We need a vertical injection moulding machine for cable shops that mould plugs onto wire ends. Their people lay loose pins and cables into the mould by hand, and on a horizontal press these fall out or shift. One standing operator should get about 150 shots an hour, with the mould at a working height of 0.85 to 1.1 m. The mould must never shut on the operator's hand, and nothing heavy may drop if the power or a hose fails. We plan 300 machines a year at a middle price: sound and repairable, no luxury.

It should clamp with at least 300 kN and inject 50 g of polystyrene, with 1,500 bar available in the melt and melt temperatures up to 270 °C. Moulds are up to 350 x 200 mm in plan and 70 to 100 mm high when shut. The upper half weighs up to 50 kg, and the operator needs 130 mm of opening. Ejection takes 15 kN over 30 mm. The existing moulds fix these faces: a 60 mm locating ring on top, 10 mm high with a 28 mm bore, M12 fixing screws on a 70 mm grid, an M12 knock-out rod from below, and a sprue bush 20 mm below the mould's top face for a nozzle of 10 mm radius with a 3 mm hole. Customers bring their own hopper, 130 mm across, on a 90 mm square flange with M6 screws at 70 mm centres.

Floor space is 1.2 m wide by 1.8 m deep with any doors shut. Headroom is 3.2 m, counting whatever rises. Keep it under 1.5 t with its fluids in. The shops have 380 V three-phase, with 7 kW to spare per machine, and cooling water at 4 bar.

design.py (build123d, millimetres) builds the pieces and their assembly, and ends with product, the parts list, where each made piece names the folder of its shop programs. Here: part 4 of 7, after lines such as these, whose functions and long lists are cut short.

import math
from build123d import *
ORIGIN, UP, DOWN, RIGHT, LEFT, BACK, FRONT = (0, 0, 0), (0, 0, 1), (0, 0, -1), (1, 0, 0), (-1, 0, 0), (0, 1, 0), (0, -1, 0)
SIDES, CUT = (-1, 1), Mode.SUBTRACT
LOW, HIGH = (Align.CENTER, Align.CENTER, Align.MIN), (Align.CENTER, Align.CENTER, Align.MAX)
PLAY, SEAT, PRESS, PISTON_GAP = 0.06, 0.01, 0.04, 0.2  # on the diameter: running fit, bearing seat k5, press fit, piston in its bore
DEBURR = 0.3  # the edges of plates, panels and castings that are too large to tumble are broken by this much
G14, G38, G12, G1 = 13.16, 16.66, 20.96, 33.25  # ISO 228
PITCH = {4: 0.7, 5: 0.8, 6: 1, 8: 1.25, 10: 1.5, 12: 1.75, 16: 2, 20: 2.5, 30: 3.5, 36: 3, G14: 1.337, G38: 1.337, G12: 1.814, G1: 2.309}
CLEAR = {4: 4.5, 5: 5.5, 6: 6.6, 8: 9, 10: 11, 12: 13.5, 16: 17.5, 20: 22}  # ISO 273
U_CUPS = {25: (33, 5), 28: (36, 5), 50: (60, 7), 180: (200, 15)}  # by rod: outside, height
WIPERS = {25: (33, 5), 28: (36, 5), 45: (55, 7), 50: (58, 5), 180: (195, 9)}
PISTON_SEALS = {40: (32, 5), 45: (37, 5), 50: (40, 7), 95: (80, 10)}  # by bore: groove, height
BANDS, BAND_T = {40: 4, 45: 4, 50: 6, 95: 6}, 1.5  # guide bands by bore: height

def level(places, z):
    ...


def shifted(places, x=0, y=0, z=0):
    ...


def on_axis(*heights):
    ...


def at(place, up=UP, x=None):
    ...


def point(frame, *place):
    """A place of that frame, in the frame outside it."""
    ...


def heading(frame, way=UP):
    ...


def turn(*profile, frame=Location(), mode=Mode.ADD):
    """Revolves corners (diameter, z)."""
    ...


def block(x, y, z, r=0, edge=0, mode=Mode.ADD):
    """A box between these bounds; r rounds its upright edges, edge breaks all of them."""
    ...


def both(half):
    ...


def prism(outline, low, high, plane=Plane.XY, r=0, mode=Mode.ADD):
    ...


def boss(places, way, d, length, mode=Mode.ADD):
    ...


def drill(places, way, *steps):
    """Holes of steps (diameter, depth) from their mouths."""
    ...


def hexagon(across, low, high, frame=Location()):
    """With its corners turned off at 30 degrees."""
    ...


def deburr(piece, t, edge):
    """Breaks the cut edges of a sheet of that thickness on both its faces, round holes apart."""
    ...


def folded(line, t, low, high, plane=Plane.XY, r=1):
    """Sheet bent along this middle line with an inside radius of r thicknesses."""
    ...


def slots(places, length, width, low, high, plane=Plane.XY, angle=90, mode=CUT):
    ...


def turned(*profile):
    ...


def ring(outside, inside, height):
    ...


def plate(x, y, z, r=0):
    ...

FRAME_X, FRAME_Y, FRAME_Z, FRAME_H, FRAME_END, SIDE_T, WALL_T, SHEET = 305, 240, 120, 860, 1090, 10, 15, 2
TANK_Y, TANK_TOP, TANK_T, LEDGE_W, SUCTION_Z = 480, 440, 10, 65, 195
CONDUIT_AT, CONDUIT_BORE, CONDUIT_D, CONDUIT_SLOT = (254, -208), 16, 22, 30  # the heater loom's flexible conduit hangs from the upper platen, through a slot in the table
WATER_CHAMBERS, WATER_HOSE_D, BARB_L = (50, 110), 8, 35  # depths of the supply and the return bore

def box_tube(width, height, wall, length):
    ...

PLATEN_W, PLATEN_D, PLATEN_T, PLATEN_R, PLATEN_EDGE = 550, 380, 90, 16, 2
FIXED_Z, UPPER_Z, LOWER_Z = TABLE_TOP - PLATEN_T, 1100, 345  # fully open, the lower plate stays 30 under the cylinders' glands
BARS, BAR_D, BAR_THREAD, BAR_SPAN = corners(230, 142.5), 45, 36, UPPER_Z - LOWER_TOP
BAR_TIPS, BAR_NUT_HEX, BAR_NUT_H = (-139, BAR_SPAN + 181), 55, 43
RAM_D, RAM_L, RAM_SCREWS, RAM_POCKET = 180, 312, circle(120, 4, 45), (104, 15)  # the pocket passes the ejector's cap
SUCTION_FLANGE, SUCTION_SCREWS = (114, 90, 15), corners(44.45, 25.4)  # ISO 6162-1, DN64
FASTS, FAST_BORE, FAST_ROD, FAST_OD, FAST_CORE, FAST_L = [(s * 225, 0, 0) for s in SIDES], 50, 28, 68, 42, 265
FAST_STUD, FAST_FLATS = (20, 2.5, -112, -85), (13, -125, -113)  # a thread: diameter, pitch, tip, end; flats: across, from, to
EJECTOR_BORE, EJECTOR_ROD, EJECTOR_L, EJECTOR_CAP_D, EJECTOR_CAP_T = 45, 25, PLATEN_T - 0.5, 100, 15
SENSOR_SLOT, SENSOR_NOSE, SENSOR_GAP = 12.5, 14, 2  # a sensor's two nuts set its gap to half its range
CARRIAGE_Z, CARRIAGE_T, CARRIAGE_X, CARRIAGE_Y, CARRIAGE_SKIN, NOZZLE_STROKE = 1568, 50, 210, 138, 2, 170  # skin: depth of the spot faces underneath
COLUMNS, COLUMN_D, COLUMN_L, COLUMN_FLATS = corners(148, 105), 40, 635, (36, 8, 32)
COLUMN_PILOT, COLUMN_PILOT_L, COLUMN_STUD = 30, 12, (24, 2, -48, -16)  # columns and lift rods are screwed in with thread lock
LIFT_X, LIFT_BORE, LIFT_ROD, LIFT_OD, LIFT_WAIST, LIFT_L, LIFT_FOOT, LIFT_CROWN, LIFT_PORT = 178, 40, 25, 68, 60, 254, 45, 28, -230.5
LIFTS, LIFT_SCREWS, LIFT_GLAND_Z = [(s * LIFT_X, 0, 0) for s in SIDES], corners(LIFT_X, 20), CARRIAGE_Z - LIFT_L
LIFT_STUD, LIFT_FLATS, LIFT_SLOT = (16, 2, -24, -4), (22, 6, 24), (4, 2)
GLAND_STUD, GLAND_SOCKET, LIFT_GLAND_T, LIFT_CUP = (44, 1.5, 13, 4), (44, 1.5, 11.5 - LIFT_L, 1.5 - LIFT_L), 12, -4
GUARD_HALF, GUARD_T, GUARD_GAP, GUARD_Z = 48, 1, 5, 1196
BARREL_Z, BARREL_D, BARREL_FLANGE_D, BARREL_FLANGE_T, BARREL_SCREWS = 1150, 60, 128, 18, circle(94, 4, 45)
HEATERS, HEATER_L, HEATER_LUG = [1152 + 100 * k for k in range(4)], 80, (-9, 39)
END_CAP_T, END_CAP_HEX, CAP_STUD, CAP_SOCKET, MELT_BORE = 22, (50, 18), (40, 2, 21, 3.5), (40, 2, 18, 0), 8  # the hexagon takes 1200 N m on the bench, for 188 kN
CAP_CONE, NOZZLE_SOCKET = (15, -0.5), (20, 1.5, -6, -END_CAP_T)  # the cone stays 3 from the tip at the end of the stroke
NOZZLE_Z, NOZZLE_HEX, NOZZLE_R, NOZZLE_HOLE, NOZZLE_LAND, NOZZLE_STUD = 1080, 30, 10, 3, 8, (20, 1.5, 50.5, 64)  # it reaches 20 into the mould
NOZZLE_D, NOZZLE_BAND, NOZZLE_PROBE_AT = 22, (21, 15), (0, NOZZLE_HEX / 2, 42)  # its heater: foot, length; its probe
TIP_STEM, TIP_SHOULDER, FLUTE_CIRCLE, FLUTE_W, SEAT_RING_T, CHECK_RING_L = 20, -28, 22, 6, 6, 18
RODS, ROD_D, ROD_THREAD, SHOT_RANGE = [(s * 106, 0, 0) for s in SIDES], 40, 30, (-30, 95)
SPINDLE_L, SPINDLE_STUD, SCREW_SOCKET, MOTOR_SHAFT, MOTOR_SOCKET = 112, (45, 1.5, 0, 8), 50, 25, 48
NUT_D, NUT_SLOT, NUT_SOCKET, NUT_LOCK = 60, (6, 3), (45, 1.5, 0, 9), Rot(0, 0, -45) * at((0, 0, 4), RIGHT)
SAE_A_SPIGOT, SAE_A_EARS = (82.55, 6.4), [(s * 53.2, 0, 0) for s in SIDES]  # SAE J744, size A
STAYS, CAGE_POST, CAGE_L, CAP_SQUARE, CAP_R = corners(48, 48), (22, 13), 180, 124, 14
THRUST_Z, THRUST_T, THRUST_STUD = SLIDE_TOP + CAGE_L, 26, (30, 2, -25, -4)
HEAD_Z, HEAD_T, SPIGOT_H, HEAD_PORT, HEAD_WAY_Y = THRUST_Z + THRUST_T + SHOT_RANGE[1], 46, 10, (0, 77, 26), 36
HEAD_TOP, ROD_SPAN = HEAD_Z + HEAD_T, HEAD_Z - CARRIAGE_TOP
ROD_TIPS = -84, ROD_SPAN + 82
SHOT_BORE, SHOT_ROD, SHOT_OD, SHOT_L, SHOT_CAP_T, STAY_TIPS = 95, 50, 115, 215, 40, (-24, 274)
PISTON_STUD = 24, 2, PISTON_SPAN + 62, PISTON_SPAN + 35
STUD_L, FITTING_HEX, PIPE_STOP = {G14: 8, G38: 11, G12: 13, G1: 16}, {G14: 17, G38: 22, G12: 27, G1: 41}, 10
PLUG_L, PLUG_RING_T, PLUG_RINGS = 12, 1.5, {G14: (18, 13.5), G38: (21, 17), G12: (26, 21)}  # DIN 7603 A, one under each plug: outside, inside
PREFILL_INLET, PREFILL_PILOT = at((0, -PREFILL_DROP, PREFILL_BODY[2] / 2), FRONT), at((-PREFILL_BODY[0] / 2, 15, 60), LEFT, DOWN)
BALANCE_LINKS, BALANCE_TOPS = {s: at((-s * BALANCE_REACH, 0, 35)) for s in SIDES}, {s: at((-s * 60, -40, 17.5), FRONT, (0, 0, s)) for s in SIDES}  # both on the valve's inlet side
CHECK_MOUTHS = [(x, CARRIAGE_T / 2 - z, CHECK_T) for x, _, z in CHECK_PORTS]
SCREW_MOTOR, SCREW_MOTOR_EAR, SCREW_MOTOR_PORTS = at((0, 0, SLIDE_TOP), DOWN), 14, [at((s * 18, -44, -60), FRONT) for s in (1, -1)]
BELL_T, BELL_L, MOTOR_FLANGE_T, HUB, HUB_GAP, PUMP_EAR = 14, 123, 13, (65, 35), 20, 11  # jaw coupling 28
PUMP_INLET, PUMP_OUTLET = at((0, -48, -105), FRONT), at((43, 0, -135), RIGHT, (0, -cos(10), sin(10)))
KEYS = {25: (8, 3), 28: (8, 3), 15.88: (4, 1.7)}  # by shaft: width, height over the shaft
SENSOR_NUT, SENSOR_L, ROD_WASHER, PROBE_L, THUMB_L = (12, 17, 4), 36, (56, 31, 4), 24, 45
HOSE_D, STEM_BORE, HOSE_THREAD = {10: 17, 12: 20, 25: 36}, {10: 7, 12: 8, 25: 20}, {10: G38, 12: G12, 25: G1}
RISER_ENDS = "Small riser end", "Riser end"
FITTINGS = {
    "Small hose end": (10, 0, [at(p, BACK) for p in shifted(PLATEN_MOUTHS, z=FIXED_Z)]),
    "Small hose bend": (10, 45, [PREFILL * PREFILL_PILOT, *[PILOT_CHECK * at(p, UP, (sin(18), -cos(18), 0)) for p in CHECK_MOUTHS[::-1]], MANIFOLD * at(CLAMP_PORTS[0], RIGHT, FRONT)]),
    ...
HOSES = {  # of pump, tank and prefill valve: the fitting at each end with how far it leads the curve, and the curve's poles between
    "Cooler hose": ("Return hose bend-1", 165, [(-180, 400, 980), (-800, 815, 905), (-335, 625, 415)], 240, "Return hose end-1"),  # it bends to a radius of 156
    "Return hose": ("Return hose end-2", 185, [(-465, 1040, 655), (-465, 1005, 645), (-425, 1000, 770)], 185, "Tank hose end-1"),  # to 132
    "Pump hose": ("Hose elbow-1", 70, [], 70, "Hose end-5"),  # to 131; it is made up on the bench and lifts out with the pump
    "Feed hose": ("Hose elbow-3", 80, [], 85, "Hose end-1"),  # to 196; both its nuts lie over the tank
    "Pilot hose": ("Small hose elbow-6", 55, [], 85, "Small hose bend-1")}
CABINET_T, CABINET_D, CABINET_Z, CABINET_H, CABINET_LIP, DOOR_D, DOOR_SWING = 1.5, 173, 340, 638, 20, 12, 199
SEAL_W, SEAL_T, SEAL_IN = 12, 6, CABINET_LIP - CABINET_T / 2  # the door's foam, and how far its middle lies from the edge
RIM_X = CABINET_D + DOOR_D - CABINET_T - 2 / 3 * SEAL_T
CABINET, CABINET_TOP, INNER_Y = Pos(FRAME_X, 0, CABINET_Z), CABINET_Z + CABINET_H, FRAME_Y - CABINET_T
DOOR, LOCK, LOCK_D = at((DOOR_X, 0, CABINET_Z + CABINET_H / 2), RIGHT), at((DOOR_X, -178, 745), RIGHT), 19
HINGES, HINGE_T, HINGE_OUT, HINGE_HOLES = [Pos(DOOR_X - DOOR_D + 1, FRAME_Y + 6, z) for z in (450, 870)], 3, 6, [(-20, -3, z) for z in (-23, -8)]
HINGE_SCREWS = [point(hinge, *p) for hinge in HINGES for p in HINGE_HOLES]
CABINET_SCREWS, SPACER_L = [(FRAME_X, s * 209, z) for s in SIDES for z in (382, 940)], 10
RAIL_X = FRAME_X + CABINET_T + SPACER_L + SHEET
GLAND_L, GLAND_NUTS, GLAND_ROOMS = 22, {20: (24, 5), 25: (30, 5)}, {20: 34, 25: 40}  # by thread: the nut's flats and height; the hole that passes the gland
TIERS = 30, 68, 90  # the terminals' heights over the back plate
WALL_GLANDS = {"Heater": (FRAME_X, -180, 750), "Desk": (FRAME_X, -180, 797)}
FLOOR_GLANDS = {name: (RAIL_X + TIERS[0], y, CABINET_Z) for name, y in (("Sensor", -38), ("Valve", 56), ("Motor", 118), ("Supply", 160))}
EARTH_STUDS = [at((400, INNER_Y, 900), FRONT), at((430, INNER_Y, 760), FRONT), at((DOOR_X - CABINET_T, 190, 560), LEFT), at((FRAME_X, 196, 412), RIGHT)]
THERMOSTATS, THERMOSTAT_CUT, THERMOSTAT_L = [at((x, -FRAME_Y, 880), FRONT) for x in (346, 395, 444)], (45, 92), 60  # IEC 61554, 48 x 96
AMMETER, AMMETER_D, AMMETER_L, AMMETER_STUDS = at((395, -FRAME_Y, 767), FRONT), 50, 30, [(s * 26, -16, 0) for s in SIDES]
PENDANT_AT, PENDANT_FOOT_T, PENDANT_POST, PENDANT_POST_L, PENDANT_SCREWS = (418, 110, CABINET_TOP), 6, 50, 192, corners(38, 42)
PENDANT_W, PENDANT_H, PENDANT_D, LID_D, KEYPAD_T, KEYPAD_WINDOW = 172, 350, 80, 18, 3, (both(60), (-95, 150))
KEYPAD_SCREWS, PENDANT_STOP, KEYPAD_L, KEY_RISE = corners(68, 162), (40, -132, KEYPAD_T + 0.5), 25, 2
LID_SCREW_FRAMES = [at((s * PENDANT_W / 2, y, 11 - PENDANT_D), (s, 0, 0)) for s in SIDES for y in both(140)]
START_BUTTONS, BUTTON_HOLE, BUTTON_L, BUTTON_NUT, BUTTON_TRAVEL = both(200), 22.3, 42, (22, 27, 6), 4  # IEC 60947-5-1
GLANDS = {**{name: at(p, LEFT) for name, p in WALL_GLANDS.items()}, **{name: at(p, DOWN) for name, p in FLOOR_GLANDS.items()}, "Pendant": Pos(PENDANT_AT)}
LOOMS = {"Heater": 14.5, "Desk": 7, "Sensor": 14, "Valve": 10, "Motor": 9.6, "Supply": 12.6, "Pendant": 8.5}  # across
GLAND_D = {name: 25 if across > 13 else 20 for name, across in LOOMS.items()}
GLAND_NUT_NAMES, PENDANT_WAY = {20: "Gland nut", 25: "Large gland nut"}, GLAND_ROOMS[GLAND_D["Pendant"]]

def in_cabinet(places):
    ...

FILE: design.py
def make_cabinet_shell(edge=DEBURR):
    t, y = CABINET_T, FRAME_Y - CABINET_T / 2
    half = [(RIM_X, FRAME_Y - SEAL_IN), (CABINET_D - t / 2, FRAME_Y - SEAL_IN), (CABINET_D - t / 2, y), (t / 2, y)]
    with BuildPart() as shell:
        folded([*half, *[(u, -v) for u, v in half[::-1]]], t, 0, CABINET_H)
        for z in (0, CABINET_H):  # the rims stop short of the door's flanges
            block((CABINET_D - t, RIM_X), both(FRAME_Y - CABINET_LIP + 2 * t + 0.5), (z - SEAL_W, z + SEAL_W), mode=CUT)
        for places, d in ((CABINET_SCREWS, CLEAR[8]), *[([place], GLAND_D[name] + 0.5) for name, place in WALL_GLANDS.items()], (EARTH_STUDS[3:], 18)):
            drill(in_cabinet(places), RIGHT, (d, t))
        drill(in_cabinet(HINGE_SCREWS), FRONT, (5.4, HINGE_T + t))
        drill(in_cabinet([MAIN_SWITCH]), FRONT, (BUTTON_HOLE, t))
        for places, d in (([AMMETER], AMMETER_D + 1), ([point(AMMETER, *p) for p in AMMETER_STUDS], CLEAR[4])):
            drill(in_cabinet(places), BACK, (d, t))
        with Locations(*in_cabinet(THERMOSTATS)):
            Box(THERMOSTAT_CUT[0], 2 * t, THERMOSTAT_CUT[1], mode=CUT)
        deburr(shell, CABINET_T, edge)
    return shell.part


def cabinet_end(s):
    """Floor (1) or roof (-1): it lies between the shell's walls, and its lip carries the sealing rim on."""
    t, x = CABINET_T, CABINET_D - CABINET_T / 2
    block((t, CABINET_D - 2 * t - 1), both(INNER_Y), (0, s * t), 2 * t)
    folded([(x - 10, s * t / 2), (x, s * t / 2), (x, s * SEAL_IN), (RIM_X, s * SEAL_IN)], t, *both(FRAME_Y - CABINET_LIP - 0.5), Plane.XZ)


def make_cabinet_floor(edge=DEBURR):
    with BuildPart() as floor:
        cabinet_end(1)
        for name, place in FLOOR_GLANDS.items():
            drill(in_cabinet([place]), UP, (GLAND_D[name] + 0.5, CABINET_T))
        deburr(floor, CABINET_T, edge)
    return floor.part


def make_cabinet_roof(edge=DEBURR):
    with BuildPart() as roof:
        cabinet_end(-1)
        for places, d in ((PENDANT_SCREWS, CLEAR[6]), ([ORIGIN], GLAND_D["Pendant"] + 0.5)):
            drill(shifted(places, PENDANT_AT[0] - FRAME_X, PENDANT_AT[1]), DOWN, (d, CABINET_T))
        deburr(roof, CABINET_T, edge)
    return roof.part


def pendant_plate(x, y, r, screws=()):
    with BuildPart() as piece:
        block(x, y, (0, PENDANT_FOOT_T), r)
        for place, d in ((ORIGIN, PENDANT_WAY), *[(p, CLEAR[6]) for p in screws]):
            drill([place], UP, (d, PENDANT_FOOT_T))
    return piece.part


def make_roof_plate():
    """Under the roof, it carries the pendant from the back wall to the front lip."""
    wall = FRAME_X - PENDANT_AT[0]
    return pendant_plate((wall + CABINET_T, wall + CABINET_D - 3 * CABINET_T), both(70), 3, PENDANT_SCREWS)

def pan(width, height, depth, edge):
    """Its face lies at z = 0, and four flanges are folded down, with open corners."""
    t = CABINET_T
    for across, along, plane in ((width, height, Plane.XZ), (height, width, Plane.YZ)):
        u = (across - t) / 2
        with BuildPart(mode=Mode.PRIVATE) as strip:
            folded([(-u, -depth), (-u, -t / 2), (u, -t / 2), (u, -depth)], t, *both(along / 2 - 2 * t), plane)
            deburr(strip, t, edge)
        add(strip.part)


def make_cabinet_door(edge=DEBURR):
    with BuildPart() as door:
        pan(2 * FRAME_Y, CABINET_H, DOOR_D, edge)
        drill([(DOOR.inverse() * LOCK).position], DOWN, (LOCK_D + 0.3, CABINET_T))
    return door.part


def make_door_seal(length):
    return plate(both(length / 2), both(SEAL_W / 2), (-SEAL_T, 0))


def make_hinge():
    with BuildPart() as hinge:
        turn((0, -30), (10, -30), (10, 0), (6 - 2 * PLAY, 0), (6 - 2 * PLAY, 21), (4, 22), (0, 22))
        block((-28, -1), (-HINGE_OUT, HINGE_T - HINGE_OUT), (-30, -1))
        drill(HINGE_HOLES, FRONT, (CLEAR[4], HINGE_T))
    return hinge.part


def make_hinge_leaf():
    with BuildPart() as leaf:
        boss([ORIGIN], UP, 10, 30)
        block((1, 8), (-HINGE_OUT, -1), (0, 30))
        drill([ORIGIN], UP, (6, 24))
    return leaf.part


def make_clinch_nut():
    return turned((4, -0.9), (5.4, -0.9), (5.4, 0), (7.9, 0), (7.9, 2), (4, 2))


def make_door_lock():
    with BuildPart() as lock:
        block(both(16), (-55, 30), (0, 5), 8)
        boss([ORIGIN], DOWN, LOCK_D, 12)
        drill(on_axis(5), DOWN, (12, 17))
    return lock.part


def make_lock_handle():
    with BuildPart() as handle:
        turn((0, -12.1), (12 - PLAY, -12.1), (12 - PLAY, 5), (24, 5), (24, 18), (21, 20), (0, 20))
        block(both(7), (-55, 0), (12, 19), edge=2)
        block(both(4), both(4), (-18, -12))
        block(both(0.8), both(4), (14, 20), mode=CUT)
    return handle.part


def make_lock_cam():
    face = -DOOR_D - CABINET_T
    with BuildPart() as cam:
        block((-51, 10), both(10), (face - 3, face), 6)
        for s in SIDES:
            prism([(s * 3, face), (s * 10, face - 2), (s * 10, face)], -51, -25, Plane.YZ, mode=CUT)  # ramps that draw the door in
        boss(on_axis(face), UP, 18, -12.1 - face)
        block(both(4), both(4), (-18, -12), mode=CUT)
    return cam.part


def make_gland(name):
    d = GLAND_D[name]
    with BuildPart() as gland:
        turn((0, -8), (d, -8), (d, GLAND_L - 3), (d - 4, GLAND_L), (0, GLAND_L))
        for span in ((0, 4), (8, 17)):
            hexagon(GLAND_NUTS[d][0], *span)
        drill(on_axis(-8), UP, (d - 5, 14), (LOOMS[name], GLAND_L + 8))
    return gland.part


def glands_of(d):
    return [name for name in GLANDS if GLAND_D[name] == d]


def make_earth_stud():
    return turned((0, 0), (14, 0), (14, 4), (6, 4), (6, 12.4), (4.8, 13), (0, 13))


def make_thermostat():
    width, height = THERMOSTAT_CUT
    with BuildPart() as thermostat:
        block(both(24), both(48), (0, 9), edge=1)
        block(both(20), (6, 40), (8, 9), mode=CUT)
        block(both(width / 2 - 0.2), both(height / 2 - 0.2), (-THERMOSTAT_L, 0))
    return thermostat.part


def make_thermostat_setter():
    with BuildPart() as setter:
        block(both(15), (-30, -4), (9, 11))
        for x in (-9, 0, 9):
            block((x - 2, x + 2), (-25, -9), (11, 13))
    return setter.part


def make_thermostat_clamp():
    width, height = THERMOSTAT_CUT
    with BuildPart() as clamp:
        block(both(24), both(height / 2 + 5), (-12, -CABINET_T))
        block(both(width / 2 - 0.2), both(height / 2 - 0.2), (-12, 0), mode=CUT)
    return clamp.part


def make_ammeter():
    with BuildPart() as meter:
        block(both(32), both(28), (0, 12), 2)
        block(both(30), (-8, 26), (9, 12), mode=CUT)
        boss([ORIGIN], DOWN, AMMETER_D, AMMETER_L)
        boss(AMMETER_STUDS, DOWN, 4, 10)
        drill([(0, -18, 12)], DOWN, (5, 1))
    return meter.part


def make_ammeter_dial():
    with BuildPart() as dial:
        block(both(30), (-8, 26), (9, 11.5))
        with Locations((0, -14, 11.5)), PolarLocations(32, 16, 45, 90, endpoint=True):
            Box(4, 0.5, 0.6, mode=CUT)
        prism([(-6, -7), (-5, -7), (-22, 10)], 11.5, 12)
    return dial.part


def make_pendant_foot():
    return pendant_plate(both(50), both(54), 6, PENDANT_SCREWS)


def make_pendant_seat():
    return pendant_plate(both(PENDANT_W / 2), both(PENDANT_D / 2), 3)


def make_pendant_post():
    return box_tube(PENDANT_POST, PENDANT_POST, SHEET, PENDANT_POST_L)


def make_pendant_case(edge=DEBURR):
    with BuildPart() as case:
        pan(PENDANT_W, PENDANT_H, PENDANT_D, edge)
        block(*KEYPAD_WINDOW, (-CABINET_T, 0), 3, mode=CUT)
        drill(KEYPAD_SCREWS, DOWN, (CLEAR[4], CABINET_T))
        drill(level([PENDANT_STOP], 0), DOWN, (BUTTON_HOLE, CABINET_T))
        drill([(0, -PENDANT_H / 2, -PENDANT_D / 2)], BACK, (PENDANT_WAY, CABINET_T))
        for frame in LID_SCREW_FRAMES:
            drill([frame.position], heading(frame, DOWN), (3.2, CABINET_T))
    return case.part


def make_pendant_lid(edge=DEBURR):
    with BuildPart() as lid:
        pan(PENDANT_W - 2 * CABINET_T, PENDANT_H - 2 * CABINET_T - 0.6, LID_D, edge)
        for frame in LID_SCREW_FRAMES:
            x, y, z = frame.position
            drill([(x, y, -PENDANT_D - z)], (-x, 0, 0), (2.4, 3 * CABINET_T))
    return lid.part


def make_keypad():
    (left, right), (low, high) = KEYPAD_WINDOW
    with BuildPart() as keypad:
        block(both(76), both(169), (0, KEYPAD_T), 4)
        block((left + 1, right - 1), (low + 1, high - 1), (-KEYPAD_L, 0), 3)
        with BuildSketch(Plane.XY.offset(KEYPAD_T)):
            with Locations(*[(0, y) for y in (55, -26, -50, -74)]), GridLocations(28, 0, 4, 1):
                RectangleRounded(19, 15, 2)
            with Locations((42, -4)):
                RectangleRounded(19, 15, 2)
        extrude(amount=KEY_RISE)
        drill(KEYPAD_SCREWS, UP, (CLEAR[4], KEYPAD_T))
        drill([PENDANT_STOP], DOWN, (BUTTON_HOLE, 2 * KEYPAD_T))
    return keypad.part


def make_display(x, y, width, height):
    return plate((x - width / 2, x + width / 2), (y - height / 2, y + height / 2), (KEYPAD_T, PENDANT_STOP[2]), 2)


def make_stop_plate():
    with BuildPart() as face:
        add(make_display(0, -126, 136, 58))
        slots([(-46, y) for y in (-106, -120, -134)], 24, 8, KEYPAD_T, KEYPAD_T + KEY_RISE, angle=0, mode=Mode.ADD)
        drill([PENDANT_STOP], DOWN, (BUTTON_HOLE, KEYPAD_T))
    return face.part


def make_button():
    with BuildPart() as button:
        turn((0, -16), (BUTTON_NUT[0], -16), (BUTTON_NUT[0], 0), (29, 0), (29, 6), (27, 8), (14, 8), (14, -10), (0, -10))
        block(both(8), both(7), (-BUTTON_L, -16), 2)
    return button.part


def make_button_cap(d):
    low = 8 + BUTTON_TRAVEL
    with BuildPart() as cap:
        turn((0, BUTTON_TRAVEL - 10), (13.9, BUTTON_TRAVEL - 10), (13.9, low), (d, low), (d, low + 9), (0, low + 9))
        fillet(cap.edges().sort_by(Axis.Z)[-1], 5)
    return cap.part


# ---- Back plate: switchgear on the top rail, controls on the middle one, the supply and field terminals on the bottom one, earth and control terminals on a short one

DUCT_W, DUCT_H, DUCT_L, DUCT_Y, DUCT_ROWS, DUCT_WALL, RELAY_Z = 30, 60, 300, 20, (935, 786, 622, 492), 1.5, 557
UPRIGHT_Y, UPRIGHT_L = DUCT_Y + (DUCT_L + DUCT_W) / 2 + 2, DUCT_ROWS[0] - DUCT_ROWS[-1] + DUCT_W
DUCTS, UPRIGHT = [at((RAIL_X, DUCT_Y, z), RIGHT) for z in DUCT_ROWS], at((RAIL_X, UPRIGHT_Y, (DUCT_ROWS[0] + DUCT_ROWS[-1]) / 2), RIGHT, UP)
GEAR = {  # width, height, depth, terminals in a row
    "Isolator": (36, 85, 95, 3), "Main breaker": (54, 85, 68, 3), "Branch breaker": (18, 85, 68, 1), "Heater breaker": (54, 85, 68, 3), "Contactor": (45, 85, 86, 6),
    "Overload relay": (45, 85, 80, 4), "Power supply": (40, 100, 110, 3), "Controller": (90, 100, 90, 12), "Valve driver": (70, 100, 90, 16), "Safety relay": (22.5, 100, 112, 6),
    "Two-hand relay": (22.5, 100, 112, 6), "Stop relay": (22.5, 100, 112, 6), "Soak relay": (30, 70, 86, 5), "Temperature limiter": (45, 100, 90, 6),
    "Supply terminals": (31, 48, 46, 5), "Motor terminals": (25, 48, 46, 4), "Valve terminals": (100, 48, 46, 23), "Sensor terminals": (80, 48, 46, 19), "Heater terminals": (83, 48, 46, 16),
    "Earth terminals": (25, 48, 46, 4), "Neutral terminals": (12.5, 48, 46, 2), "Control terminals": (62.5, 48, 46, 12),
    "Heater relay": (45, 60, 36, 2), "Control fuse": (8, 70, 60, 1), "Valve fuse": (8, 70, 60, 1)}
TERMINAL_MM2 = {4: 1.5, 5: 2.5, 6: 4}  # by pitch
RAILS = {  # by height: the gap between neighbours, and the copies from the rear forward by their tags
    861: (0.5, {"Q0": "Isolator-1", "Q1": "Main breaker-1", "Q2": "Branch breaker-1", "F3": "Control fuse-1", "Q3": "Heater breaker-1", "K2": "Contactor-2", "K1": "Contactor-1", "F1": "Overload relay-1"}),
    704: (1, {"G1": "Power supply-1", "A1": "Controller-1", "A2": "Valve driver-1", "K4": "Stop relay-1", "K3": "Two-hand relay-1", "K5": "Safety relay-1", "F2": "Temperature limiter-1"}),
    435: (2.5, {"X1": "Supply terminals-1", "X2": "Motor terminals-1", "X3": "Valve terminals-1", "X4": "Sensor terminals-1", "X5": "Heater terminals-1"}),
    RELAY_Z: (0.5, {"XE": "Earth terminals-1", "XN": "Neutral terminals-1", "F4": "Valve fuse-1", "F5": "Valve fuse-2", "X6": "Control terminals-1", "K6": "Soak relay-1"})}
RAIL_Y, RAIL_L, SHORT_RAIL_L, RAIL_END = 5, 330, 150, 25
RAIL_PLACES, SHORT_RAIL = [(RAIL_X, RAIL_Y, z) for z in RAILS if z != RELAY_Z], (RAIL_X, RAIL_Y + (RAIL_L - SHORT_RAIL_L) / 2, RELAY_Z)
RELAYS, RELAY_HOLES, RELAY_EAR = [at((RAIL_X, y, RELAY_Z), RIGHT) for y in (-114, -62, -10)], [(0, s * 23.8, 0) for s in SIDES], 3


def on_rails():
    """Tag: copy and frame."""
    found = {f"V{k}": (f"Heater relay-{k}", frame) for k, frame in enumerate(RELAYS, 1)}
    for z, (gap, row) in RAILS.items():
        y = RAIL_Y + RAIL_L / 2 - 0.5
        for tag, copy in row.items():
            width = GEAR[copy[:-2]][0]
            found[tag], y = (copy, at((RAIL_X, y - width / 2, z), RIGHT)), y - width - gap
    return found


DEVICES = on_rails()
SWITCH_DRIVE, SWITCH_SHAFT, SWITCH_HUB = at((GEAR["Isolator"][0] / 2, 0, 80), RIGHT, UP), 6, 12  # the isolator is worked from its side, by a handle on the cabinet's rear wall
SWITCH_CAM = DEVICES["Q0"][1] * SWITCH_DRIVE
SWITCH_REACH = FRAME_Y - SWITCH_CAM.position.Y
MAIN_SWITCH = SWITCH_CAM * Pos(0, 0, SWITCH_REACH)
RAIL_SCREWS = [*[(x, y + s * (length / 2 - RAIL_END), z) for places, length in ((RAIL_PLACES, RAIL_L), ([SHORT_RAIL], SHORT_RAIL_L)) for x, y, z in places for s in SIDES],
               *[point(duct, s * 140, 0, 0) for duct in (*DUCTS, UPRIGHT) for s in SIDES]]
RELAY_SCREWS, PLATE_MOUNTS = [point(relay, *p) for relay in RELAYS for p in RELAY_HOLES], [(RAIL_X, -180, z) for z in (610, 470)]


def make_plate_spacer():
    return ring(16, CLEAR[8], SPACER_L)


def make_back_plate():
    with BuildPart() as back:
        block((0, SHEET), both(218), (368, 954))
        block((0, SHEET), (176, 218), (396, 470), mode=CUT)
        block((0, SHEET), (-218, -158), (725, 820), mode=CUT)
        drill(shifted(CABINET_SCREWS, -FRAME_X), RIGHT, (CLEAR[8], SHEET))
        drill(shifted(RAIL_SCREWS + RELAY_SCREWS + PLATE_MOUNTS, -RAIL_X), RIGHT, (4, SHEET))
    return back.part


def make_din_rail(length):  # EN 60715, 35 x 7.5
    half = [(12.5, 1), (12.5, 7.5), (17.5, 7.5), (17.5, 6.5), (13.5, 6.5), (13.5, 0)]
    with BuildPart() as rail:
        prism([*half, *[(-u, v) for u, v in half[::-1]]], *both(length / 2), Plane.YZ)
        drill([(s * (length / 2 - RAIL_END), 0, 0) for s in SIDES], UP, (CLEAR[4], 1))
    return rail.part


def terminal_places(name):
    width, _, _, ways = GEAR[name]
    return [(k + 0.5) * width / ways - width / 2 for k in range(ways)]


def terminals(name, shoulder):
    """Mouths for the wires in top and bottom, and wells for the screwdriver in front."""
    width, height, _, ways = GEAR[name]
    d = min(6, round(0.7 * width / ways))
    for s in SIDES:
        drill([(x, s * height / 2, TIERS[0]) for x in terminal_places(name)], (0, -s, 0), (d, 1))
        drill([(x, s * (height / 2 - 7), shoulder) for x in terminal_places(name)], DOWN, (d, 2))


def make_rail_unit(name):
    width, height, depth, _ = GEAR[name]
    switch = "breaker" in name
    shoulder = depth - (22 if switch else 0 if "terminals" in name else 12)
    with BuildPart() as unit:
        block(both(width / 2), both(height / 2), (4, shoulder))
        block(both(width / 2), both(22.5), (4, depth))
        prism([(-17.9, 4), (-16.9, 6.45), (-17.55, 6.45), (-17.55, 7.5), (17.55, 7.5), (17.55, 6.45), (16.9, 6.45), (17.9, 4)], *both(width), Plane.YZ, mode=CUT)
        if switch:
            block(both(width / 2 - 3), (2, 9), (depth, depth + 8))
        if name == "Isolator":
            turn(*cam_profile(0.1), frame=SWITCH_DRIVE, mode=CUT)
        terminals(name, shoulder)
    return unit.part


def cam_profile(play=0):
    return [(0, -12), (20 + play, -12), (20 + play, -3), (16 + play, -3), (16 + play, SWITCH_HUB), (0, SWITCH_HUB)]


def make_isolator_cam():
    with BuildPart() as cam:
        turn(*cam_profile())
        block(both(SWITCH_SHAFT / 2), both(SWITCH_SHAFT / 2), (0, SWITCH_HUB), mode=CUT)
        drill(on_axis(SWITCH_HUB / 2), RIGHT, (4, SWITCH_HUB))
    return cam.part


def make_switch_plate():
    with BuildPart() as face:
        block(both(24), both(24), (0, 5), 4)
        boss([ORIGIN], DOWN, BUTTON_NUT[0], 12)
        drill(on_axis(5), DOWN, (12, 17))
    return face.part


def make_switch_handle():
    with BuildPart() as handle:
        turn((0, -12), (12 - PLAY, -12), (12 - PLAY, 5), (42, 5), (40, 13), (0, 13))
        prism([(-20, 13), (20, 13), (18, 31), (-16, 28)], -5, 5, Plane.YZ)
        drill([(-5, 8, 22)], RIGHT, (7, 10))  # for a padlock
        block(both(SWITCH_SHAFT / 2), both(SWITCH_SHAFT / 2), (-SWITCH_REACH, 0))
    return handle.part


def make_heater_relay():
    width, height, depth, _ = GEAR["Heater relay"]
    with BuildPart() as relay:
        block(both(width / 2), both(height / 2), (0, depth), 2)
        slots([(0, s * height / 2) for s in SIDES], 23, 10, RELAY_EAR, depth)
        drill(RELAY_HOLES, UP, (CLEAR[4], RELAY_EAR))
        terminals("Heater relay", depth)
    return relay.part


def duct_beside(tag, s):
    """The row of the duct over (1) or under (-1) a device."""
    return min(range(len(DUCT_ROWS)), key=lambda k: abs(DUCT_ROWS[k] - DEVICES[tag][1].position.Z - 60 * s))


def slotted_duct(length, gates):
    """gates (place along it, side, width): where fingers are broken out for a bundle."""
    gaps = [place.position.X for place in GridLocations(20, 0, length // 20 - 1, 1)]
    with BuildPart() as duct:
        block(both(length / 2), both(DUCT_W / 2), (0, DUCT_H - DUCT_WALL))
        block(both(length), both(DUCT_W / 2 - DUCT_WALL), (1, DUCT_H), mode=CUT)
        with Locations(*[(x, 0, 12) for x in gaps]):
            Box(6, DUCT_W, DUCT_H, align=LOW, mode=CUT)
        for x, s, width in gates:
            block((max(u for u in (*gaps, -length) if u <= x - width / 2), min(u for u in (*gaps, length) if u >= x + width / 2)), (0, s * DUCT_W), (3, DUCT_H), mode=CUT)
        for s in SIDES:
            block(both(length), (s * (DUCT_W / 2 - 0.5), s * DUCT_W), (DUCT_H - 6, DUCT_H - 4), mode=CUT)
        drill([(s * 140, 0, 0) for s in SIDES], UP, (CLEAR[4], 1))
    return duct.part


def make_duct(row):
    return slotted_duct(DUCT_L, [(frame.position.Y - DUCT_Y, -s, max(8, 3 * GEAR[copy[:-2]][3] - 20)) for tag, (copy, frame) in DEVICES.items() for s in SIDES if duct_beside(tag, s) == row])


def make_upright_duct():
    return slotted_duct(UPRIGHT_L, [(z - UPRIGHT.position.Z, 1, 20) for z in DUCT_ROWS])


def make_duct_lid(length):
    w = DUCT_W / 2
    half = [(w + 1, DUCT_H), (w + 1, DUCT_H - 5.9), (w, DUCT_H - 5.9), (w - 0.45, DUCT_H - 4.05), (w, DUCT_H - 4.05), (w, DUCT_H - DUCT_WALL)]
    with BuildPart() as lid:
        prism([*half, *[(-u, v) for u, v in half[::-1]]], *both(length / 2 - 1.5), Plane.YZ)
    return lid.part


# ---- What holds the looms. A bridge or mount carries its loom along its x

TIE_BRIDGES = {  # name: the plate that it is welded to, place, way out, way of the loom, the loom's diameter
    **{f"supply {k}": ("Right plate", (FRAME_X, y, 255), RIGHT, BACK, LOOMS["Supply"]) for k, y in enumerate((260, 560, 900), 1)},
    "motor 1": ("Right plate", (FRAME_X, 250, 230), RIGHT, BACK, LOOMS["Motor"]), "motor 2": ("Tank front", (215, TANK_Y, 370), FRONT, UP, LOOMS["Motor"]),
    "motor 3": ("Tank top", (190, 640, TANK_TOP), UP, BACK, LOOMS["Motor"]),
    "valve 1": ("Right plate", (FRAME_X, 230, 205), RIGHT, BACK, LOOMS["Valve"]), "valve 2": ("Tank front", (170, TANK_Y, 350), FRONT, UP, LOOMS["Valve"]),
    "valve 3": ("Tank top", (90, 500, TANK_TOP), UP, LEFT, LOOMS["Valve"]), "valve 4": ("Tank top", (-170, 500, TANK_TOP), UP, LEFT, 7), "valve 5": ("Tank top", (5, 605, TANK_TOP), UP, BACK, 5.5),
    **{f"sensor {k}": ("Right plate", (FRAME_X, y, 180), RIGHT, BACK, LOOMS["Sensor"]) for k, y in enumerate((100, 260), 1)},
    **{f"sensor {k}": ("Tank front", (x, TANK_Y, 280), FRONT, LEFT, LOOMS["Sensor"]) for k, x in enumerate((100, -70), 3)},
    "desk 1": ("Front wall", (90, -FRAME_Y, 900), FRONT, LEFT, LOOMS["Desk"]), "desk 2": ("Front wall", (-100, -FRAME_Y, 900), FRONT, LEFT, 4.5),
    "heater 1": ("Front wall", (90, WALL_T - FRAME_Y, 833), BACK, DOWN, LOOMS["Heater"]), "water 1": ("Tank front", (-220, TANK_Y, 350), FRONT, UP, 2 * WATER_HOSE_D)}
MOUNT_T, MOUNT_H = 3, 9
TIE_MOUNTS = [(-245, -30, PLATEN_T), (-186, 165, PLATEN_T)]  # on the upper platen
CARRIAGE_MOUNT = (80, 122, CARRIAGE_T)
MOUNT_FRAMES = [*[Pos(0, 0, UPPER_Z) * at(p, UP, FRONT) for p in TIE_MOUNTS], Pos(0, 0, CARRIAGE_Z) * at(CARRIAGE_MOUNT), *[at(p, RIGHT, UP) for p in PLATE_MOUNTS]]
CLIP_T, CLIP_W = 0.8, 12
LOOM_CLIPS, LOOM_EYE = [Pos(*COLUMNS[1][:2], z) * Rot(0, 0, angle) for z, angle in ((1315, -10), (1394, 35))], ((COLUMN_D + LOOMS["Heater"]) / 2 + 4, 0, 0)  # on the front right column
LEAD_EYE = GUARD_HALF, 72
LEAD_CLIPS = {  # on the heater guard's edges: the eye and its place
    "Nozzle": (7, 35, 32, 1198), "Lower": (10, *LEAD_EYE, 1300), "Upper": (LOOMS["Heater"], *LEAD_EYE, 1365), "Left": (9.5, -GUARD_HALF, LEAD_EYE[1], 1365)}
CONDUIT_CLIPS = [(*CONDUIT_AT, UPPER_Z + z) for z in (18, 72)]
CONDUIT_FOOT, CONDUIT_FOOT_T = (-20, -PLATEN_D / 2 - CONDUIT_AT[1], 0), 8
CONDUIT_SCREWS = shifted(CONDUIT_CLIPS, *CONDUIT_FOOT)


def make_conduit_clip():
    x, y, _ = CONDUIT_FOOT
    with BuildPart() as clip:
        block((x - 7, 4), (y - CONDUIT_FOOT_T, y), both(7))
        boss(on_axis(-7), UP, CONDUIT_D + 4, 14)
        drill(on_axis(-7), UP, (CONDUIT_D, 14))
        drill([CONDUIT_FOOT], FRONT, (CLEAR[5], CONDUIT_FOOT_T))
    return clip.part


def make_tie_mount():
    with BuildPart() as mount:
        block((-6, 16), both(6), (0, MOUNT_H), 2)
        block((7, 13), both(6), (MOUNT_T, MOUNT_H - 2.5), mode=CUT)
        drill(on_axis(MOUNT_H), DOWN, (8.5, MOUNT_H - MOUNT_T), (CLEAR[4], MOUNT_H))
    return mount.part


def make_loom_clip():
    with BuildPart() as clip:
        block((0, LOOM_EYE[0]), both(CLIP_T), (0, CLIP_W))
        for place, d in ((ORIGIN, COLUMN_D - PLAY), (LOOM_EYE, LOOMS["Heater"])):
            boss([place], UP, d + 2 * CLIP_T, CLIP_W)
            drill([place], UP, (d, CLIP_W))
    return clip.part


def make_lead_clip(name):
    eye, x, y, z = LEAD_CLIPS[name]
    inner, outer = [math.copysign(GUARD_HALF, x) + side for side in both(GUARD_T / 2)]
    with BuildPart() as clip:
        block((inner - CLIP_T, outer + CLIP_T), (40, 53), (z, z + CLIP_W))
        prism([(inner - CLIP_T, 52), (outer + CLIP_T, 52), (x + CLIP_T, y), (x - CLIP_T, y)], z, z + CLIP_W)
        block((inner, outer), (40, 50), (z, z + CLIP_W), mode=CUT)
        boss([(x, y, z)], UP, eye + 2 * CLIP_T, CLIP_W)
        drill([(x, y, z)], UP, (eye, CLIP_W))
    return clip.part


# ---- The pieces

def listed(text):
    return text.split(", ")


def copy_names(text):
    """'Ram, Tie bar-2..4' stands for Ram-1, Tie bar-2, Tie bar-3 and Tie bar-4."""
    found = []
    for item in listed(text.replace(" + ", ", ")):
        name, _, span = item.rpartition("-")
        first, _, last = span.partition("..")
        found += [f"{name}-{k}" for k in range(int(first), int(last or first) + 1)] if first.isdigit() else [item if item[0] == "@" else f"{item}-1"]
    return found


def male(d, pitch, start, end, frame=Location()):
    return {"male": True, "d": d, "pitch": pitch, "from": point(frame, 0, 0, start), "to": point(frame, 0, 0, end)}


def female(*thread):
    return {**male(*thread), "male": False}


def screwed(d, length=None, frame=Location()):
    return male(d, PITCH[d], 0, -(length or STUD_L[d]), frame)


def tapped(d, frame, length=None):
    return female(d, PITCH[d], 0, -(length or STUD_L[d] + 2), frame)


WHITE, GREY, BLUE, VALVE_BLACK, YELLOW_ZINC = "#dedcd6 paint", "#a9b0ac paint", "#1c5fb4 paint", "#303032 paint", "#b89a5e zinc steel"
MADE = {name: {"folder": name.lower().replace(" ", "_"), "material": material, "finish": finish} for material, finishes in {
    "mild steel S235": {
        "black paint": "Base rail, Base cross, Foot bracket, Clamp rack, Flag foot, Flag post, Clamp flag, Nozzle rack, Shot rack",
        WHITE: "Left plate, Right plate, Front wall, Rear wall, Platen pad, Ledge, Tank floor, Tank front, Tank rear, Tank top, Rear post, Deck rail, Deck cross, Cooler bracket, Motor plate, Pump socket, Tie bridge, "
               "Cleanout cover, Filter cover, Lifting block, Suction stub",
        "steel": "Table, Rear deck, Deck hatch, Baffle, Dip pipe, Filter ring", "zinc steel": "Plate spacer", GREY: "Link pipe, Rod link pipe, Suction pipe, Suction flange, Lift pipe, Shot flag",
        YELLOW_ZINC: "Long riser, Middle riser, Short riser, Riser block, Riser strap",
        BLUE: "Foot shelf, Roof plate, Pendant foot, Pendant post, Pendant seat"},
    "steel DC01": {BLUE: "Apron, Front panel, Side panel, Cabinet shell, Cabinet floor, Cabinet roof, Cabinet door, Pendant case, Pendant lid"},
    "galvanised steel DX51D": {"zinc steel": "Back plate"},
    "steel C45": {
        "steel": "Fixed platen, Ejector cap, Collar half, Screw sleeve", "#d2d4cc paint": "Upper platen", WHITE: "Manifold", "blackened steel": "Tie bar nut, Screw nut",
        GREY: "Lower plate, Lift barrel, Bearing cap, Thrust plate, Cage post, Injection tube, Injection cap", "chrome": "Ram, Fast rod, Ejector piston, Column, Lift rod, Injection rod, Piston rod"},
    "alloy steel 42CrMo4": {"chrome": "Tie bar", "steel": "Spindle", GREY: "Stay"},
    "ductile iron": {GREY: "Clamp barrel, Clamp gland, Fast barrel, Fast gland, Lift gland, Carriage, Slide, Cylinder head", "cast iron": "Injection piston, Ejector gland"},
    "bronze CuSn12": {"bronze": "Tie bar bush"},
    "nitriding steel 41CrAlMo7": {"steel": "Barrel, Screw"},
    "tool steel H13": {"steel": "End cap, Nozzle, Screw tip, Check ring, Seat ring"},
    "stainless steel 304": {"stainless steel": "Heater guard, Chute foot, Chute socket, Chute collar, Chute tube, Hopper seat"},
    "aluminium 6061-T6": {"#d9761a paint": "Water distributor", "black paint": "Name plate", "aluminium": "Legend plate, Rating plate"},
    "rubber NBR": {"black rubber": "Motor gasket, Cleanout gasket, Filter gasket"}}.items() for finish, names in finishes.items() for name in listed(names)}

THREADS = {  # where made pieces screw together, or the lathe cuts the thread
    "Upper platen": [*[female(*COLUMN_STUD[:2], -COLUMN_PILOT_L - 1, -53, Pos(p)) for p in level(COLUMNS, PLATEN_T)], *[tapped(LIFT_STUD[0], Pos(p), 29) for p in level(LIFTS, PLATEN_T)]],
    "Tie bar": [male(BAR_THREAD, PITCH[BAR_THREAD], *span) for span in zip((5 - PLATEN_T, BAR_SPAN + PLATEN_T - 5), BAR_TIPS)], "Tie bar nut": [tapped(BAR_THREAD, Pos(Z=BAR_NUT_H), BAR_NUT_H)],
    "Ram": [tapped(12, Pos(Z=RAM_L - RAM_POCKET[1]), 21)], "Fast rod": [male(*FAST_STUD)], "Ejector piston": [tapped(12, Pos(Z=EJECTOR_L), 19)],
    "Column": [male(*COLUMN_STUD)], "Lift rod": [male(*LIFT_STUD)], "Lift barrel": [female(*GLAND_SOCKET)], "Lift gland": [male(*GLAND_STUD)],
    "Barrel": [female(*CAP_SOCKET)], "End cap": [male(*CAP_STUD), female(*NOZZLE_SOCKET[:2], -END_CAP_T, NOZZLE_SOCKET[2] - 3)], "Nozzle": [male(*NOZZLE_STUD)],
    "Screw": [female(12, PITCH[12], 0, TIP_STEM + 3) | {"left": True}], "Screw tip": [male(12, PITCH[12], 0, TIP_STEM) | {"left": True}],  # the melt's drag tightens the tip
    "Spindle": [male(*SPINDLE_STUD)], "Screw nut": [female(*NUT_SOCKET)],
    "Injection rod": [male(ROD_THREAD, PITCH[ROD_THREAD], *span) for span in zip((5 - CARRIAGE_T, ROD_SPAN + HEAD_T - 5), ROD_TIPS)],
    "Piston rod": [male(*THRUST_STUD), male(*PISTON_STUD)], "Thrust plate": [female(*THRUST_STUD[:2], 0, THRUST_T)],
    "Stay": [male(16, PITCH[16], *span) for span in zip((0, SHOT_L + SHOT_CAP_T - 8), STAY_TIPS)], "Cylinder head": [tapped(16, Pos(p), 28) for p in level(STAYS, HEAD_T)]}

SCREWS = {name: (standard, *size) for standard, sizes in {  # cap screws are of class 12.9
    "ISO4762": {
        (5, 16): "Conduit screw",
        (5, 20): "Heater screw", (5, 30): "Bush screw", (5, 40): "Distributor screw", (5, 45): "Solenoid valve screw", (5, 85): "Stack screw", (6, 12): "Shot flag screw, Earth screw",
        (6, 16): "Rack screw", (6, 20): "Bearing cap screw, Riser screw", (6, 40): "Clamp valve screw, Pilot check screw", (8, 16): "Flag foot screw",
        (8, 20): "Ejector screw, Cleanout screw", (8, 25): "Fast gland screw, Cabinet screw, Motor plate screw",
        (8, 45): "Fast barrel screw", (8, 70): "Flow valve screw", (10, 25): "Manifold screw, Pump screw", (10, 30): "Clamp gland screw, Screw motor screw", (10, 40): "Barrel screw",
        (10, 55): "Lift screw", (10, 60): "Relief valve screw", (10, 100): "Prefill screw", (12, 35): "Suction screw", (12, 40): "Pump motor screw", (12, 220): "Post screw", (16, 45): "Platen screw",
        (16, 70): "Clamp barrel screw", (16, 120): "Ram screw"},
    "ISO7380": {(4, 6): "Rail screw", (4, 8): "Relay screw, Hinge screw, Tie mount screw", (4, 10): "Keypad screw", (5, 8): "Guard screw", (6, 12): "Apron screw, Panel screw",
                (6, 20): "Pendant screw"},
    "ISO10642": {(6, 20): "Table screw, Filter cover screw"},
    "ISO4026": {(4, 6): "Switch shaft screw", (5, 6): "Spindle lock screw", (6, 12): "Hub screw", (8, 8): "Nut lock screw", (8, 12): "Rod lock screw", (16, 25): "Blanking screw"}}.items()
    for size, names in sizes.items() for name in listed(names)}

STANDARD = {
    "ISO4032 M4": "Keypad nut, Ammeter nut", "ISO4032 M6": "Pendant nut, Earth nut", "ISO4032 M8": "U-bolt nut", "ISO4032 M16": "Levelling nut, Mount nut, Stay nut", "ISO4032 M20": "Fast rod nut",
    "ISO7040 M24x2": "Piston nut", "ISO7089 M6": "Earth washer", "ISO7089 M30": "Injection rod washer", "TAPPING 2.9x9.5": "Lid screw", "CLINCH M4": "Clinch nut",
    "BEARING 6211": "Bearing inner ring, Bearing outer ring", "BEARING 6009": "Upper bearing inner ring, Upper bearing outer ring",
    "ORING 6x1.8": "Sense O-ring", "ORING 9x1.8": "Valve O-ring", "ORING 10x2": "Lift O-ring", "ORING 12x2": "Clamp valve O-ring, Pilot check O-ring", "ORING 14x2": "Relief valve O-ring, Flow valve O-ring",
    "ORING 25x3": "Piston O-ring", "ORING 55x3": "Prefill O-ring", "ORING 46x2": "Lift gland O-ring", "ORING 58x3": "Ejector O-ring, Fast barrel O-ring",
    "ORING 70x3": "Suction O-ring", "ORING 90x3": "Tube O-ring", "ORING 210x5": "Clamp O-ring"}

NBR, ZINC, STEEL, STAINLESS, BRASS, NICKEL = ("nitrile rubber", "black rubber"), ("steel", "zinc steel"), ("steel", "steel"), ("stainless steel",) * 2, ("brass", "brass"), ("brass", "nickel")
NYLON, GEAR_GREY, DUCT_GREY, VALVE_IRON, ALUMINIUM = ("polyamide", "black plastic"), ("polyamide", "light grey plastic"), ("PVC", "grey plastic"), ("cast iron", VALVE_BLACK), ("aluminium",) * 2
SEALED = {"Lift": (LIFT_BORE, LIFT_ROD), "Ejector": (EJECTOR_BORE, EJECTOR_ROD), "Fast": (FAST_BORE, FAST_ROD), "Injection": (SHOT_BORE, SHOT_ROD)}
FITTING_GRAMS, HOSE_GRAMS = {10: 130, 12: 210, 25: 750}, {10: 80, 12: 100, 25: 700}
HOSE_KINDS = {10: "compact wire braid, 180 bar, least bend radius 65", 12: "compact wire braid, 160 bar, least bend radius 90", 25: "return line SAE 100R4 with wire helix, 17 bar, least bend radius 76"}
BOUGHT = [  # what is ordered, then each of its parts: names, material, finish, grams, threads
    *[(f"U-cup lip seal {rod} x {U_CUPS[rod][0]} x {U_CUPS[rod][1]}, polyurethane, 400 bar", (name, "polyurethane rubber, 93 Shore A", "blue plastic", round(rod ** 2 / 380)))
      for name, rod in (("Ram seal", RAM_D), *[(f"{name} rod seal", rod) for name, (_, rod) in SEALED.items()])],
    *[(f"cased wiper {rod} x {WIPERS[rod][0]} x {WIPERS[rod][1]}", (name, *NBR, round(3 + rod ** 2 / 320)))
      for name, rod in (("Wiper", BAR_D), ("Ram wiper", RAM_D), *[(f"{name} wiper", rod) for name, (_, rod) in SEALED.items()])],
    *[(f"compact piston seal {bore} x {PISTON_SEALS[bore][0]} x {PISTON_SEALS[bore][1]}, NBR, 400 bar", (f"{name} piston seal", *NBR, round(bore ** 2 / 400))) for name, (bore, _) in SEALED.items()],
    *[(f"guide band {BANDS[bore]} x {BAND_T} for bore {bore}, bronze-filled PTFE", (f"{name} guide band", "PTFE", "#6b5a44 plastic", round(bore / 14))) for name, (bore, _) in SEALED.items()],
    *[(f"hydraulic hose DN{size}, {HOSE_KINDS[size]}, {name.lower()} cut to length", (name, "nitrile rubber", "#4a4c52 rubber", HOSE_GRAMS[size]))
      for name, hose in HOSES.items() for size in FITTINGS[hose[0][:-2]][:1]],
    *[(f"crimp hose fitting DN{size}, {bend} degrees, {'for pipe 16' if name in RISER_ENDS else 'with G adaptor and captive NBR seal'}",
       (name, "steel", YELLOW_ZINC if name in ("Return hose bend", "Tank hose end") else "zinc steel", FITTING_GRAMS[size], *[screwed(HOSE_THREAD[size])] * (name not in RISER_ENDS)))
      for name, (size, bend, _) in FITTINGS.items()],
    # Frame and guides
    ("machine mount 100 x 100, M16, 10 kN", ("Mount", "cast iron", "grey paint", 1500, male(16, 2, 28, 95))),
    ("rubber grommet 16 for hole 22 in plate 10", ("Grommet", *NBR, 4)),
    ("rubber grommet 16 for hole 22 in plate 15", ("Wall grommet", *NBR, 5)),
    ("ribbed tube insert 70 x 50 for wall 4", ("Rail cap", "polyethylene", "black plastic", 12)),
    ("grease nipple M6, DIN 71412 C, 90 degrees", ("Bush nipple", *ZINC, 8, screwed(6, 5.5))),
    ("grease nipple M6, DIN 71412 A, straight", ("Spindle nipple", *ZINC, 3, screwed(6, 5.5))),
    ("wrapped composite bush 40 x 44 x 40", ("Carriage bush, Slide bush", "steel, PTFE-lined", "bronze", 79)),
    ("wrapped composite bush 50 x 55 x 30", ("Head bush", "steel, PTFE-lined", "bronze", 93)),
    # Injection unit
    ("rotary shaft seal 50 x 72 x 8, type A, nbr", ("Spindle seal", *NBR, 37)),
    ("wave spring for ball bearings 89 x 99 x 0.6, free height 4, 200 N at 1.5", ("Preload spring", "spring steel", "blackened steel", 7)),
    ("eye bolt DIN580 M12, 340 kg, steel C15E, zinc-plated", ("Eye bolt", "forged steel C15E", "zinc steel", 170, screwed(12, 20.5))),
    ("single-direction thrust bearing 51212, ISO 104, 60 x 95 x 26", ("Thrust shaft washer", *STEEL, 240), ("Thrust balls", *STEEL, 162), ("Thrust housing washer", *STEEL, 247)),

    ("parallel key DIN 6885 A 8 x 7 x 40", ("Key", "steel C45", "steel", 17)),
    ("thumb screw M8 x 45", ("Thumb screw", "steel", "blackened steel", 80, screwed(8, THUMB_L))),
    ("orbital hydraulic motor 125 cm3, SAE A, 240 N m", ("Screw motor", *VALVE_IRON, 5900, *[tapped(G12, mouth) for mouth in SCREW_MOTOR_PORTS]), ("Screw motor shaft", *STEEL, 350)),
    (f"mica band heater {BARREL_D} x {HEATER_L}, 230 V 550 W, with leads", ("Band heater", *STAINLESS, 330, tapped(5, at((2, HEATER_LUG[1], HEATER_L / 2), LEFT), 7)),
     ("Band heater sleeve", "ceramic steatite", "#e6e0d0 paint", 3)),
    (f"sheathed coil heater {NOZZLE_D} x {NOZZLE_BAND[1]}, wound tight to grip, 230 V 100 W, with leads", ("Nozzle heater", *STAINLESS, 18),
     ("Nozzle heater sleeve", "ceramic steatite", "#e6e0d0 paint", 0.6)),
    ("duplex thermocouple type J, M6", ("Nozzle probe", *STAINLESS, 4, screwed(6, 4.5))),
    ("duplex thermocouple type J, M10 x 1", ("Probe", *STAINLESS, 20, male(10, 1, 0, -7))),
    ("inductive sensor M12 x 1, 4 mm, 24 V PNP, lead 5 m", ("Clamp sensor, Nozzle sensor, Shot sensor", *NICKEL, 30, male(12, 1, 0, SENSOR_NOSE))),
    ("fail-safe inductive sensor M12 x 1, 4 mm, 24 V, two monitored outputs, PL d, lead 5 m", ("Shut sensor", *NICKEL, 30, male(12, 1, 0, SENSOR_NOSE))),
    ("panel nut M12 x 1", ("Sensor nut", *NICKEL, 4, female(12, 1, 0, SENSOR_NUT[2]))),
    ("ribbed locking washer M6, 6.4 x 10 x 0.7", ("Locking washer", "spring steel", "blackened steel", 0.3)),
    # Valves and fittings
    ("flanged prefill valve DN50, pilot operated, 250 bar, inlet flange DN64",
     ("Prefill valve", "cast iron", GREY, 8000, tapped(G38, PREFILL_PILOT), *[tapped(12, PREFILL_INLET * Pos(p), 22) for p in SUCTION_SCREWS])),
    ("oil suction hose 70 x 80, cut to 100", ("Suction sleeve", *NBR, 150)),
    ("worm drive hose clamp DIN 3017, 70 to 90, band 12", ("Hose clamp", *STAINLESS, 35)),
    *[(f"counterbalance valve G3/8 with hollow bolt and free-flow check, {hand} hand, set to 50 bar, 40 L/min", (name, *ZINC, 1400, screwed(G38), tapped(G38, BALANCE_LINKS[s]), tapped(G38, BALANCE_TOPS[s])))
      for s, hand, name in ((-1, "left", "Left counterbalance valve"), (1, "right", "Counterbalance valve"))],
    ("flanged double pilot check valve G3/8, 35 L/min, 350 bar", ("Pilot check", *ZINC, 1050, *[tapped(G38, Pos(p)) for p in CHECK_MOUTHS])),
    ("modular pilot check valve NG6 in A and B, 60 L/min", ("Press check", "steel", VALVE_BLACK, 920)),
    ("modular throttle check valve NG6 in A and B, 60 L/min", ("Back pressure valve", "steel", VALVE_BLACK, 1000)),
    ("directional valve NG6 with terminal box, 4/3 centred, A and B to tank, 24 V dc, 60 L/min", ("Solenoid valve", *VALVE_IRON, 2000), ("Solenoid valve lid", "aluminium", "#3f9be0 paint", 14),
     ("Solenoid valve plug", *GEAR_GREY, 1.5)),
    ("directional valve NG10 with terminal box and a 3 A spool switch that opens at P to A, 4/3 centred, A and B to tank, 24 V dc, 120 L/min", ("Clamp valve", *VALVE_IRON, 5100)),
    ("proportional relief valve NG10 with load-sensing bypass compensator of 6 bar, 160 bar, 24 V dc", ("Relief valve", *VALVE_IRON, 6500)),
    ("proportional throttle valve NG10, 40 L/min at 6 bar, shut without current, 24 V dc, with stroke limiter", ("Flow valve", *VALVE_IRON, 5800), ("Flow knob", *ALUMINIUM, 170)),
    ("glycerine pressure gauge 50, 0 to 250 bar, G1/4 at the back", ("Pressure gauge", *STAINLESS, 150, screwed(G14, 11)), ("Gauge dial", "aluminium", "white paint", 5)),
    ("cutting ring stud coupling 12L G3/8, with captive NBR seal", ("Link coupling", *ZINC, 70, screwed(G38))),
    ("cutting ring stud coupling 16S G1/2, with captive NBR seal", ("Riser coupling", *ZINC, 110, screwed(G12))),
    ("cutting ring banjo coupling 12L G1/4, with captive NBR seal", ("Banjo", "steel", GREY, 120, screwed(G14))),
    ("cutting ring banjo coupling 12L G3/8, with captive NBR seal", ("Link banjo", *ZINC, 170, screwed(G38))),
    ("screw plug DIN 908 G1/4", ("Manifold plug", "steel", WHITE, 15, screwed(G14, PLUG_L))),
    ("screw plug DIN 908 G1/4, brass", ("Distributor plug", *BRASS, 16, screwed(G14, PLUG_L))),
    ("screw plug DIN 908 G3/8", ("Port plug", *ZINC, 25, screwed(G38, PLUG_L))),
    ("screw plug DIN 908 G1/2", ("Drain plug", *ZINC, 40, screwed(G12, PLUG_L))),
    *[(f"sealing ring DIN 7603 A {PLUG_RINGS[thread][1]} x {PLUG_RINGS[thread][0]} x {PLUG_RING_T}, soft copper", (names, "copper", "copper", grams))
      for thread, names, grams in ((G14, "Plug washer", 1.5), (G38, "Port plug washer", 1.6), (G12, "Drain plug washer", 2.5))],
    ("bonded sealing washer M8, 8.7 x 14 x 1, steel with an NBR lip", ("Sealing washer", *ZINC, 0.6)),
    ("expander sealing plug 8 x 10, 350 bar", ("Expander plug", *ZINC, 3)),
    ("hose barb G1/2 x 19", ("Cooler barb", *ZINC, 60, screwed(G12, 8))),
    ("hose barb G1/4 x 10", ("Inlet barb, Drain barb", *BRASS, 40, screwed(G14, 8))),
    ("hose barb G1/4 x 6", ("Outlet barb, Throat barb", *BRASS, 28, screwed(G14, 8))),
    # Power pack
    ("three-phase induction motor IEC 112M V1, flange B5, 4 kW, 1440 rpm, 380 V, pull-out torque 80 N m, with its cable", ("Pump motor", "aluminium", "dark grey paint", 26700),
     ("Pump motor cowl", "mild steel", "dark grey paint", 840), ("Pump motor shaft", "steel C45", "steel", 400)),
    ("bell housing IEC 112 B5 to SAE A", ("Bell housing", *ALUMINIUM, 2100, *[tapped(10, at(p, DOWN), 18) for p in level(SAE_A_EARS, -BELL_L)])),
    ("jaw coupling 28, 65 x 90, bores 28 and 15.88, 160 N m", ("Coupling spider", "polyurethane rubber", "red", 32),
     *[(name, *STEEL, grams, female(6, 1, d / 2 + KEYS[d][1] + 1, HUB[0] / 2 - 0.5, at((0, 0, 14), RIGHT))) for name, d, grams in (("Motor hub", 28, 800), ("Pump hub", 15.88, 900))]),
    ("two-stage vane pump 14 + 11 cm3, SAE A, 170 bar, with unloading valve set to 80 bar",
     ("Pump", "cast iron", "dark grey paint", 8200, tapped(G1, PUMP_INLET), tapped(G12, PUMP_OUTLET)), ("Pump shaft", *STEEL, 86)),
